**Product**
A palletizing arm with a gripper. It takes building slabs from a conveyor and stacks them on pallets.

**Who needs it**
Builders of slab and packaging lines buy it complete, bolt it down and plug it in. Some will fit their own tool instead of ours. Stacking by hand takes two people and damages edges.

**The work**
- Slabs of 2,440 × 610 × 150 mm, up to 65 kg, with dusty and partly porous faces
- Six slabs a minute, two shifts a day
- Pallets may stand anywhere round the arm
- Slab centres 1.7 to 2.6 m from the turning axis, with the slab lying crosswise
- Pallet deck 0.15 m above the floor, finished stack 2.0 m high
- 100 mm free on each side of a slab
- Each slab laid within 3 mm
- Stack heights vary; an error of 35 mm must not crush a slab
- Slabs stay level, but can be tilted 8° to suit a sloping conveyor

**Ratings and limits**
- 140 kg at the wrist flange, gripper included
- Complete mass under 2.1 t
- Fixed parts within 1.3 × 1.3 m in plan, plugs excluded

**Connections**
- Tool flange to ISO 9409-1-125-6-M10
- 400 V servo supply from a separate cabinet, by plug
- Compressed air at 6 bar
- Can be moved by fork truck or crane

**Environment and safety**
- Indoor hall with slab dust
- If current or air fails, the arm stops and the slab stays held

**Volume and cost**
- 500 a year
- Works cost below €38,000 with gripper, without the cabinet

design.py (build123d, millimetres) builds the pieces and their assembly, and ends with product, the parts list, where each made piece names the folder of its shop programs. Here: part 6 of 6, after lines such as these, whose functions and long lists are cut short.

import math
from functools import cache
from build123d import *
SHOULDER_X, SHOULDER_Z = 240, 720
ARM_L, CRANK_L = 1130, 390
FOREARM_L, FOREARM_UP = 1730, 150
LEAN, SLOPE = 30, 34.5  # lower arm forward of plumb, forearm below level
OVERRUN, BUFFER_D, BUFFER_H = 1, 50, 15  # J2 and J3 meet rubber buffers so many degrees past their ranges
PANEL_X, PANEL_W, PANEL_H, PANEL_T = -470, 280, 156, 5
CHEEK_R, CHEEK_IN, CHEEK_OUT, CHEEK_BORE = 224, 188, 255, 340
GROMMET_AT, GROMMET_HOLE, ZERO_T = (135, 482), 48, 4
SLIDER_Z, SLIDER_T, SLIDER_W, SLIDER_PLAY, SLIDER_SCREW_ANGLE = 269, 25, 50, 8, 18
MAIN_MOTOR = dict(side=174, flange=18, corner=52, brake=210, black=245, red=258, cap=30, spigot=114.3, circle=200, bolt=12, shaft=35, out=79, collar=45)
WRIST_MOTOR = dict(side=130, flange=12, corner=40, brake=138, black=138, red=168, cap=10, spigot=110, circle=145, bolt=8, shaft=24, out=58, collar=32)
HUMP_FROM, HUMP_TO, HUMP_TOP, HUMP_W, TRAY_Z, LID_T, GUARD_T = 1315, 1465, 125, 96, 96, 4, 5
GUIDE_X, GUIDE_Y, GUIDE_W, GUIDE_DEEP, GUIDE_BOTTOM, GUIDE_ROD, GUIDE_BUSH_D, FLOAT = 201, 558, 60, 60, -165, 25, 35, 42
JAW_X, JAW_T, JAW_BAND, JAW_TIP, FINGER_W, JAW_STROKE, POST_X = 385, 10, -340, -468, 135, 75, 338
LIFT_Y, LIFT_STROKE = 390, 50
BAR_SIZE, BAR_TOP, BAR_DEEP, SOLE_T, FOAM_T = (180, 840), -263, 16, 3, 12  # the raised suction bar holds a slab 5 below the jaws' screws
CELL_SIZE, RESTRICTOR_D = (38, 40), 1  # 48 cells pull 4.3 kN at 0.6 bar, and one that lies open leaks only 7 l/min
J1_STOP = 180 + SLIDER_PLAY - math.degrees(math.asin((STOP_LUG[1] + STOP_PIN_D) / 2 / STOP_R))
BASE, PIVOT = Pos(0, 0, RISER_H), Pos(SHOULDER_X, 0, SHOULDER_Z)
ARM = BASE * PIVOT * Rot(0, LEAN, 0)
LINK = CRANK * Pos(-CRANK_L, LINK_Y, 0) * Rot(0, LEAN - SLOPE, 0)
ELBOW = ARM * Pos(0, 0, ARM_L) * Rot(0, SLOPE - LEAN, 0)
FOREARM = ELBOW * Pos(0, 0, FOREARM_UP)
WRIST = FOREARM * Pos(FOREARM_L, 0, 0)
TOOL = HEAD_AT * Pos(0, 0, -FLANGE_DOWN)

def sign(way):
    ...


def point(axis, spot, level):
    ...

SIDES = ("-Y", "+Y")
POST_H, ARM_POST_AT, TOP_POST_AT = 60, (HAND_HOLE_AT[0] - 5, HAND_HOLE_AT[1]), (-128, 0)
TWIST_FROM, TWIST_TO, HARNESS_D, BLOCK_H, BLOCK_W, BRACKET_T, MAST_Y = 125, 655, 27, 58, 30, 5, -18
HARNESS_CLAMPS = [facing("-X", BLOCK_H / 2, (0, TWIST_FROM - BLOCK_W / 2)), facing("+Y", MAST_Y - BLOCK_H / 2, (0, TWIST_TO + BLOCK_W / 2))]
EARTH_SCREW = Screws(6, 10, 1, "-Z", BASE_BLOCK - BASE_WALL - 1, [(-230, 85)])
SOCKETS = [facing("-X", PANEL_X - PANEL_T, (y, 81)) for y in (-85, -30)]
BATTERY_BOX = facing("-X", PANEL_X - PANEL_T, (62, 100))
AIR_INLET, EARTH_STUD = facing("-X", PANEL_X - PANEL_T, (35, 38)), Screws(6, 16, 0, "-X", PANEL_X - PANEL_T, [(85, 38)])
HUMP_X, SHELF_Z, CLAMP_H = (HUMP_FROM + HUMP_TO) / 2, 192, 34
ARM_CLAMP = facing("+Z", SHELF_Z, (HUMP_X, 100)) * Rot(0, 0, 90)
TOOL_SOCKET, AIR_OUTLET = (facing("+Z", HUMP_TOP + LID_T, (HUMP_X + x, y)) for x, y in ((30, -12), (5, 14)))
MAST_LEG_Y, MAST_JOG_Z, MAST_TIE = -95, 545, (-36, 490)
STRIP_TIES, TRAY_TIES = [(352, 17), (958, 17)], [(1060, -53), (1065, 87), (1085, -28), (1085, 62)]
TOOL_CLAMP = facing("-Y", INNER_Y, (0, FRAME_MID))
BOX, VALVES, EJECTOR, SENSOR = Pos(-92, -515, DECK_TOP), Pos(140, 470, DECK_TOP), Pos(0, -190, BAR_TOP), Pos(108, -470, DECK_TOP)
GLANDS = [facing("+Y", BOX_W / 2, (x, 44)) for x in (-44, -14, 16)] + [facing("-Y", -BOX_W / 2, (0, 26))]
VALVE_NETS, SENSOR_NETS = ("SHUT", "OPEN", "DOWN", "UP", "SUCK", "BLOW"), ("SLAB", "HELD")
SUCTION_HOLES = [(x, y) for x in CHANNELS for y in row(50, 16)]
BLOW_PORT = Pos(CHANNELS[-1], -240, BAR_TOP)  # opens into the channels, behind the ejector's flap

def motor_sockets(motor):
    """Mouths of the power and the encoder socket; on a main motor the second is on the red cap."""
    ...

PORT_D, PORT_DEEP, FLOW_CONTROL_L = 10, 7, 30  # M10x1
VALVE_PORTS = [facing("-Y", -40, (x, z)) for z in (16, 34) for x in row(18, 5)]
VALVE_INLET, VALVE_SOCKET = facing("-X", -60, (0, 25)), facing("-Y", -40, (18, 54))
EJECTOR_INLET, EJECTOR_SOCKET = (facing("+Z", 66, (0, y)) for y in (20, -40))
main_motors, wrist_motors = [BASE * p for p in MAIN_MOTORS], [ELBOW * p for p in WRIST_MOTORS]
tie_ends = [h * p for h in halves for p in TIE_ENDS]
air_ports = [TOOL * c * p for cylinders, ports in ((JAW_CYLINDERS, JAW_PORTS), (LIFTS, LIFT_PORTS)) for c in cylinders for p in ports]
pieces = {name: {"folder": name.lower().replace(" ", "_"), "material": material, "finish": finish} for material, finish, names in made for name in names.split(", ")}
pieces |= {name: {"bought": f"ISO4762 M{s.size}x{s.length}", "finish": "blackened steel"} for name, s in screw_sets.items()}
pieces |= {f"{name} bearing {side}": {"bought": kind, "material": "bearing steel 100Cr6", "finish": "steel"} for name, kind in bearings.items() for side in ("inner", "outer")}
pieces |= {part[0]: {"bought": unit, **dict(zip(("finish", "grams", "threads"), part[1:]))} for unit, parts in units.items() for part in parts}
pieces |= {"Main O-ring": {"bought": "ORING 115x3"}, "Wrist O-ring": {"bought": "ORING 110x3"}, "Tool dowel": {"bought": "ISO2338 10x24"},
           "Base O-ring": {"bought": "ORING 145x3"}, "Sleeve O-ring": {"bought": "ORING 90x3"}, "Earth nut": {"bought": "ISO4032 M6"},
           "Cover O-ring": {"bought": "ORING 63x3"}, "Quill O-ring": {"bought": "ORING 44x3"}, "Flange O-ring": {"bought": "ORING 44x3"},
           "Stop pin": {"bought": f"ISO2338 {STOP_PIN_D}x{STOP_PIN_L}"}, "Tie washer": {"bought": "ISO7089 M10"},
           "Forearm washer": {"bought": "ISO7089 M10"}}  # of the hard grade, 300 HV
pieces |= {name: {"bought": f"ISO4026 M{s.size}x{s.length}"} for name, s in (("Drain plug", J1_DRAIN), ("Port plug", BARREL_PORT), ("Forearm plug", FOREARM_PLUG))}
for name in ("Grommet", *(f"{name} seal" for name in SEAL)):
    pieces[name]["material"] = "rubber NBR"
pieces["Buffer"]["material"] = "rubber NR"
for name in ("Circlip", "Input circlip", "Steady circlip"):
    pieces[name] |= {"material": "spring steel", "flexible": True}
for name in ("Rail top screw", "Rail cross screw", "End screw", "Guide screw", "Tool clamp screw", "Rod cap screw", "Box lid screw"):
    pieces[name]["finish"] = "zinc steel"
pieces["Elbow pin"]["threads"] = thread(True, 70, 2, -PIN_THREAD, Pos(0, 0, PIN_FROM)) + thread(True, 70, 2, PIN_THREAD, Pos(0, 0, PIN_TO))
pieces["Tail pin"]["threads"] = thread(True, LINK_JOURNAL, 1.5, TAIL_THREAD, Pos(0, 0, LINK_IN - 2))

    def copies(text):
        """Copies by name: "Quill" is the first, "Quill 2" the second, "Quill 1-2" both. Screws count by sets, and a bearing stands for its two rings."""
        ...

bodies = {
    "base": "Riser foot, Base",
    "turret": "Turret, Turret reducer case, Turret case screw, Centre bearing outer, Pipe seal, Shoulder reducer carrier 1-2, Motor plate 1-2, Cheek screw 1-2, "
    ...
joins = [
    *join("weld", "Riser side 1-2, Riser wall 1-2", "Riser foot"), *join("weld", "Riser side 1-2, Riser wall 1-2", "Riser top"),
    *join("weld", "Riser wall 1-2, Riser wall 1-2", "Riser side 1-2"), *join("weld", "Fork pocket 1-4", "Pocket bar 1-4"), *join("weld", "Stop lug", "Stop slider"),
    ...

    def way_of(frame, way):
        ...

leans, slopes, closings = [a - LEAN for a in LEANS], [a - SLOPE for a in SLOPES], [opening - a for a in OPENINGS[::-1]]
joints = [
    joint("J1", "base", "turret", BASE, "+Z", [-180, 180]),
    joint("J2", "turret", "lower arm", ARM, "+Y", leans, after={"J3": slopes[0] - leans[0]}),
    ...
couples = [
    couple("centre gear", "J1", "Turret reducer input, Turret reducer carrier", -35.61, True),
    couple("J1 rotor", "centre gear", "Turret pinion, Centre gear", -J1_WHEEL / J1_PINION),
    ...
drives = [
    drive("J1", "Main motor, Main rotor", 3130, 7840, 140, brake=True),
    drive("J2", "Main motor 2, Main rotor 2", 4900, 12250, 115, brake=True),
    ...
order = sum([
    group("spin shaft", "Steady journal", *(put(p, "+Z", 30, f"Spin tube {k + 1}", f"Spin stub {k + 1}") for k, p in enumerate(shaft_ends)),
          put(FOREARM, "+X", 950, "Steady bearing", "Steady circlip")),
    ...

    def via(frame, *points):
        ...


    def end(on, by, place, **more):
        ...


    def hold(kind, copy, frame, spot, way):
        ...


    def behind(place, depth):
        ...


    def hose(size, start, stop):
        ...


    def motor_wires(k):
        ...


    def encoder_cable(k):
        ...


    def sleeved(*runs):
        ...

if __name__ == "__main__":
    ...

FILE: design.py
    core_colours = ("white", "brown", "green", "yellow", "grey", "pink", "blue", "red", "black", "violet")  # DIN 47100

    def tool_cable(start, stop, first=1):
        lines = zip(("+24V", "0V", *VALVE_NETS, *SENSOR_NETS), core_colours)
        return {"kind": "grey 10x0.14 screened torsion robot cable", "d": 6.6, "from": start, "to": stop,
                "cores": [[net, str(first + n), str(n + 1), colour, 0.2] for n, (net, colour) in enumerate(lines)]}

    motors = [((f"Main motor-{k + 1}", f"Main encoder-{k + 1}"), p, MAIN_MOTOR, "M23 6") for k, p in enumerate(main_motors)]
    motors += [((f"Wrist motor-{k + 1}",) * 2, p, WRIST_MOTOR, "M17 6") for k, p in enumerate(wrist_motors)]
    arm_harness = {
        "name": "Arm", "after": "Harness clamp-2",
        "ends": {**{name.lower(): end("Connector panel-1", "heavy-duty", behind(BASE * place, 12) * Rot(0, 0, 90), drawn=f"{name} socket-1", amps=amps,
                                      keyed="housings of different sizes", fitted_in_place=True) for place, name, amps in zip(SOCKETS, ("Power", "Signal"), (40, 10))},
                 "cells": end("Battery box-1", "JST XH 2", behind(BASE * BATTERY_BOX, 8)),
                 **{name: {"by": "splice", "at": via(BASE, (PANEL_X + 42, y, 105))[0], "along": way_of(BASE, "-Y")} for name, y in (("plus", 34), ("minus", 4))},
                 "earth": end("Earth stud-1", "ring M6", BASE * Pos(behind(EARTH_STUD.places[0], PANEL_T).position)),
                 "frame": end("Earth screw-1", "ring M6", BASE * Pos(behind(EARTH_SCREW.places[0], 1).position) * Rot(0, -90, 180)),
                 "air in": end("Air union-1", "fitting", behind(BASE * AIR_INLET, 8)),
                 **{f"{kind}{k + 1}": end(copy, by, p * mouth) for k, (parts, p, size, plug) in enumerate(motors)
                    for kind, copy, by, mouth in zip("me", parts, (plug, "M12 8"), motor_sockets(size))},
                 "tool": end("Hump lid-1", "M12 12", behind(FOREARM * TOOL_SOCKET, 8), drawn="Tool socket-1", fitted_in_place=True),
                 "air out": end("Air union-2", "fitting", behind(FOREARM * AIR_OUTLET, 8))},
        "holds": {"base": hold("tie", "Tie post-1", BASE, (-238, -51, 98), "+X"),
                  **{name: hold("by", f"Harness clamp-{k + 1}", BASE * HARNESS_CLAMPS[k], (0, 0, BLOCK_H / 2), way) | {"after": f"Harness clamp cap-{k + 1}"}
                     for k, (name, way) in enumerate((("lower", "-Y"), ("upper", "+Y")))},
                  "rear": hold("tie", "Tie post-2", BASE, (-160, 57, 458), "-X"),
                  "side": hold("tie", "Harness mast-1", BASE, point("Y", MAST_TIE, MAST_LEG_Y - (BRACKET_T + HARNESS_D) / 2), "-Z"),
                  "front": hold("tie", "Tie post-3", BASE, (102, -40, 440), "+Y"),
                  **{f"cheek{k + 2}": hold("by", f"Grommet-{k + 1}", BASE, point("Y", GROMMET_AT, sign(way) * (CHEEK_OUT - 4)), way) for k, way in enumerate(SIDES)},
                  "arm": hold("tie", "Tie post-4", ARM, (112, ARM_POST_AT[0] + 17, ARM_POST_AT[1]), "+Z"),
                  "shelf": hold("tie", "Tie post-5", ELBOW, (-140, 2, -20), "-X"),
                  "guard": hold("tie", "Motor guard-1", ELBOW, (-358, -107, 110), "+Z"),
                  "top": hold("tie", "Tie post-6", ELBOW, (TOP_POST_AT[0], 14, 276), "+X"),
                  **{f"strip{k}": hold("tie", "Strip cover-1", FOREARM, (*s, TRAY_Z - 8), "+X") | {"after": "Strip screw-1"} for k, s in enumerate(STRIP_TIES)},
                  "hump": {"at": via(FOREARM, (HUMP_FROM + 15, 12, 86))[0], "along": way_of(FOREARM, "+X")}},
        "runs": [*({"via": [socket, 231, "base"], "cover": "ties"} for socket in ("power", "signal")),
                 ["air in", 260, "base"], ["cells", 54, "plus", 30, "minus", 62, "signal"], ["earth", 215, "power"], ["frame", 320, "earth"],
                 ["lower", TWIST_TO - TWIST_FROM + BLOCK_W + 4, "upper"],
                 *sleeved(["base", 315, *via(BASE, (-80, -18, 30)), "lower"],
                          ["upper", 360, *via(BASE, (-20, -62, 732), (-42, -106, 665)), "side", 218, *via(BASE, (55, -105, 436)), "front"],
                          ["front", 335, *via(BASE, (55, 50, 445), (-40, 62, 450)), "rear", 280, "m1"], ["side", 268, "cheek2", 275, "m2"], ["front", 310, "cheek3", 275, "m3"],
                          ["front", 1045, *via(BASE, (110, 45, 580)), *via(ARM, (110, 45, 20), (125, 65, 220)), "arm",
                           850, *via(ARM, (70, 100, 740), (0, 45, 930)), "shelf", 350, *via(ELBOW, (-320, -35, -5)), "guard"], ["guard", 180, "m4"], ["guard", 305, "m5"],
                          ["guard", 400, *via(ELBOW, (-320, -20, 275)), "top", 490, *via(FOREARM, (70, 16, 126)), "strip0", 607, "strip1",
                           374, *via(FOREARM, (1220, 14, 91)), "hump"]),
                 ["rear", 405, "e1"], ["cheek2", 405, "e2"], ["cheek3", 405, "e3"], ["guard", 175, "e4"], ["guard", 260, "e5"],
                 ["hump", 115, "tool"], ["hump", 84, "air out"]],
        "wires": [["PE", "earth.1", to, "6 mm2 green-yellow"] for to in ("power.PE", "frame.1")] + [wire for k in range(1, 6) for wire in motor_wires(k)]
                 + [[net, f"{splice}.1", to, f"AWG22 {colour}", 0.01] for n, (net, splice, colour) in enumerate((("+6V", "plus", "red"), ("BAT-", "minus", "black")))
                    for to in (f"cells.{n + 1}", *(f"signal.{6 * k + 5 + n}" for k in range(5)))],
        "cables": [encoder_cable(k) for k in range(1, 6)] + [tool_cable("signal", "tool", 31), hose(8, "air in", "air out")]}

    def lead(colour, pins, code=("brown", "white", "blue", "black")):
        cores = [[net, str(pin), str(n + 1), code[pin - 1], 0.1] for n, (net, pin) in enumerate(pins.items())]
        return {"kind": f"{colour} {len(cores)}x0.25 robot cable", "d": 6.2, "from": "unit", "to": "jacket", "cores": cores}

    def to_box(name, k, ends, holds, runs, cable, *hoses):
        """A harness whose cable passes gland k and ends on plug k of the tool board."""
        gland, mm2 = TOOL * BOX * GLANDS[k - 1], 0.14 if k == 1 else 0.25
        return {"name": name, "after": "Rod cap screw-1", "cables": [cable, *hoses], "runs": runs + [["gland", 20, "jacket", (50, 55, 50, 56)[k - 1], "board"]],
                "ends": ends | {"jacket": {"by": "strip", "at": via(gland, (0, 0, -13))[0], "along": way_of(gland, "-Z"), "body": "deck"},
                                "board": {"board": "Tool board-1", "ref": f"J{k}", "keyed": "coding pins", "fitted_in_place": True}},
                "holds": holds | {"gland": hold("by", f"Gland-{k}", gland, (0, 0, 7), "-Z")},
                "wires": [[net, f"jacket.{n + 1}", f"board.{n + 1}", f"{mm2} mm2 {colour}", amps] for n, (net, _, _, colour, amps) in enumerate(cable["cores"])]}

    far_tie = (163, 290, -184)

    def control(k):
        return f"Flow control-{k}", air_ports[k - 1] * Pos(0, 0, FLOW_CONTROL_L)

    # Each valve port's hose: its load, the fitting there, the last tie, and the way from that tie
    lines = [(*control(6), "far", 280, *via(TOOL, (80, 215, -186))),
             (*control(4), "far", 425),
             (*control(3), "far", 320),
             (*control(1), "far", 265),
             (*control(2), "far", 222),
             (*control(5), "far", 290, *via(TOOL, (80, 215, -155))),
             (*control(8), "near", 280, *via(TOOL, (70, -280, -172))),
             (*control(7), "near", 280),
             ("Ejector-1", TOOL * EJECTOR * EJECTOR_INLET, "near", 295, *via(TOOL, (110, -215, -150), (45, -190, -105))),
             ("Blow-off fitting-1", TOOL * BLOW_PORT * Pos(0, 0, 18), "near", 250, *via(TOOL, (125, -220, -160), (70, -240, -165)))]
    harnesses = [
        arm_harness,
        to_box("Dress", 1,
               {"plug": end("Tool socket-1", "M12 12", FOREARM * TOOL_SOCKET * Pos(0, 0, 14)), "air": end("Air union-2", "fitting", FOREARM * AIR_OUTLET * Pos(0, 0, 18)),
                "valves": end("Valve block-1", "fitting", TOOL * VALVES * VALVE_INLET)},
               {**{f"coil{k}": hold("tie", "Hose tray-1", FOREARM, (*s, TRAY_Z + 11), "+X" if k % 2 else "-X") for k, s in enumerate(TRAY_TIES)},
                "arm": hold("by", "Conduit clamp-1", FOREARM * ARM_CLAMP, (0, 0, CLAMP_H), "-Y"),
                "frame": hold("by", "Conduit clamp-2", TOOL * TOOL_CLAMP, (0, 0, CLAMP_H), "-Y"), "deck": hold("tie", "Tie post-9", TOOL, (-142, 200, -160), "-Y"),
                "middle": hold("tie", "Tie post-10", TOOL, (-142, -135, -154), "-Y")},
               [["plug", 435, "coil0"], ["air", 400, "coil0"], ["coil0", 270, "coil1", 290, "coil2", 230, "coil3", 350, "arm"],
                {"via": ["arm", 1900, *via(TOOL, (-150, 60, 585), (165, 55, 365), (360, 80, 250), (480, 285, 150), (365, 690, 95), (185, 805, 70), (60, 690, 35)), "frame"],
                 "cover": "conduit 37"},
                ["frame", 180, "valves"], ["frame", 490, *via(TOOL, (-110, 470, -195)), "deck", 338, *via(TOOL, (-138, 0, -152)), "middle", 328, "gland"]],
               tool_cable("plug", "jacket"), hose(8, "air", "valves")),
        to_box("Valve lines", 2,
               {"unit": end("Valve block-1", "M8 8", TOOL * VALVES * VALVE_SOCKET),
                **{f"port{k}": end("Valve block-1", "fitting", TOOL * VALVES * p) for k, p in enumerate(VALVE_PORTS)},
                **{f"load{k}": end(on, "fitting", p) for k, (on, p, *_) in enumerate(lines)}},
               {"far": hold("tie", "Tie post-7", TOOL, far_tie, "-Y"), "near": hold("tie", "Tie post-8", TOOL, (158.5, -135, -175), "-Y"),
                "corner": hold("tie", "Tie post-11", TOOL, (70, -331, -158), "-X")},
               [["unit", 120, "far"], {"via": ["far", 455, *via(TOOL, (125, 0, -152)), "near"], "cover": "ties"},
                ["near", 240, "corner", 250, *via(TOOL, (-80, -350, -158)), "gland"],
                *([f"port{k}", round(1.02 * (VALVES * p).position.sub(far_tie).length), "far"] for k, p in enumerate(VALVE_PORTS)),
                *([*way, f"load{k}"] for k, (_, _, *way) in enumerate(lines))],
               lead("grey", {net: n + 1 for n, net in enumerate((*VALVE_NETS, "0V"))}, core_colours), *(hose(6, f"port{k}", f"load{k}") for k in range(len(lines)))),
        to_box("Vacuum lead", 3, {"unit": end("Ejector-1", "M8 4", TOOL * EJECTOR * EJECTOR_SOCKET)}, {}, [["unit", 290, "gland"]], lead("grey", {"+24F": 1, "0V": 3, "HELD": 4})),
        to_box("Sensor lead", 4, {"unit": end("Slab sensor-1", "M12 4", TOOL * SENSOR * Pos(0, 0, 10), exit=way_of(TOOL, "-Y"))}, {},
               [["unit", 320, *via(TOOL, (20, -610, -195)), "gland"]], lead("yellow", {"+24F": 1, "0V": 3, "SLAB": 4}))]

    def reach_to(out, up):
        """Angles of J2, J3 and J4 that shift the plumb flange so far out and up."""
        x, z = WRIST.position.X - SHOULDER_X + out, WRIST.position.Z - ARM.position.Z + up
        far, fore = math.hypot(x, z), math.hypot(FOREARM_L, FOREARM_UP)
        lean = math.atan2(x, z) - math.acos((ARM_L ** 2 + far ** 2 - fore ** 2) / (2 * ARM_L * far))
        slope = math.degrees(math.atan2(ARM_L * math.cos(lean) - z, x - ARM_L * math.sin(lean)) + math.atan2(FOREARM_UP, FOREARM_L))
        return {"J2": math.degrees(lean) - LEAN, "J3": slope - SLOPE - math.degrees(lean) + LEAN, "J4": SLOPE - slope}

    def grip(shut):
        return {"front jaw": shut * JAW_STROKE, "suction": shut * LIFT_STROKE}

    product = {
        "name": "Five-axis palletizing arm with slab gripper",
        "yearly": 500,
        "pieces": pieces,
        "bodies": {name: copies(text) for name, text in bodies.items()},
        "joins": joins,
        "joints": joints,
        "loops": [{"between": ["link", "forearm"], "at": (LINK * Pos(0, 0, ARM_L)).position, "axis": [0, 1, 0]},
                  *({"between": [f"{side} tie", f"{side} jaw"], "at": p.position, "axis": [0, 0, 1]} for side, p in zip(("front", "rear"), tie_ends[1::2]))],
        "couples": couples,
        "followers": [{"joint": "stop slider", "between": copies("Stop lug, Stop pin"), "pushed": True}],
        "stops": [{"joint": name, "at": at, "between": copies(pair)} for name, ends, pair in (
            ("float", [0], "Guide cap, Guide block"), ("float", [FLOAT], "Deck, Guide block"), ("suction", [0, LIFT_STROKE], "Lift piston, Lift cylinder"),
            ("front jaw", [0, JAW_STROKE], "Jaw piston, Jaw cylinder"), ("rear jaw", [0, JAW_STROKE], "Jaw piston 2, Jaw cylinder 2"),
            ("J2", [leans[0] - OVERRUN], "Lower arm, Buffer 3"), ("J2", [leans[1] + OVERRUN], "Lower arm, Buffer"),
            ("crank", [slopes[0] - OVERRUN], "Crank, Buffer 4"), ("J3", [closings[1] + OVERRUN], "Crank, Buffer 5"), ("J3", [closings[0] - OVERRUN], "Buffer 6, Lower arm"),
            ("J1", [-J1_STOP, J1_STOP], "Stop slider, Slider screw"), ("stop slider", [-SLIDER_PLAY, SLIDER_PLAY], "Stop slider, Slider screw")) for at in ends],
        "drives": drives,
        "tools": [{"on": "Suction bar-1", "at": (TOOL * Pos(0, 0, BAR_TOP - BAR_DEEP)).position, "payload_kg": 65}],  # the rated 140 kg at the flange, less the gripper's 75
        "harnesses": harnesses,
        "order": order,
        "show": [
            {"move": reach_to(0, -195), "seconds": 0.7}, {"move": grip(1), "seconds": 0.4}, {"move": reach_to(-250, 750), "seconds": 1.0},
            {"move": {"J1": 90, "J5": -90}, "seconds": 1.3}, {"move": reach_to(-350, -750), "seconds": 1.2}, {"move": grip(0), "seconds": 0.4},
            {"move": reach_to(-250, 500), "seconds": 1.0}, {"move": {"J1": 0, "J2": 0, "J3": 0, "J4": 0, "J5": 0}, "seconds": 1.3}],
        "stands": False,  # anchored to the floor by six M24 studs of the site
        "mounted": ["Riser foot-1"],
        "spec": {"grams": 1825000,
                 "volts": 400,
                 "flows": [{"of": "air", "bar": 0.6, "bore": RESTRICTOR_D, "in": via(TOOL, (*SUCTION_HOLES[0], BAR_TOP - BAR_DEEP - SOLE_T / 2))[0],
                            "out": via(TOOL * EJECTOR, (0, -110, 32))[0]},
                           {"of": "air", "bar": 0.6, "bore": RESTRICTOR_D, "in": via(TOOL * BLOW_PORT, (0, 0, 14))[0],
                            "out": via(TOOL, (*SUCTION_HOLES[-1], BAR_TOP - BAR_DEEP - SOLE_T / 2))[0]}]},
    }
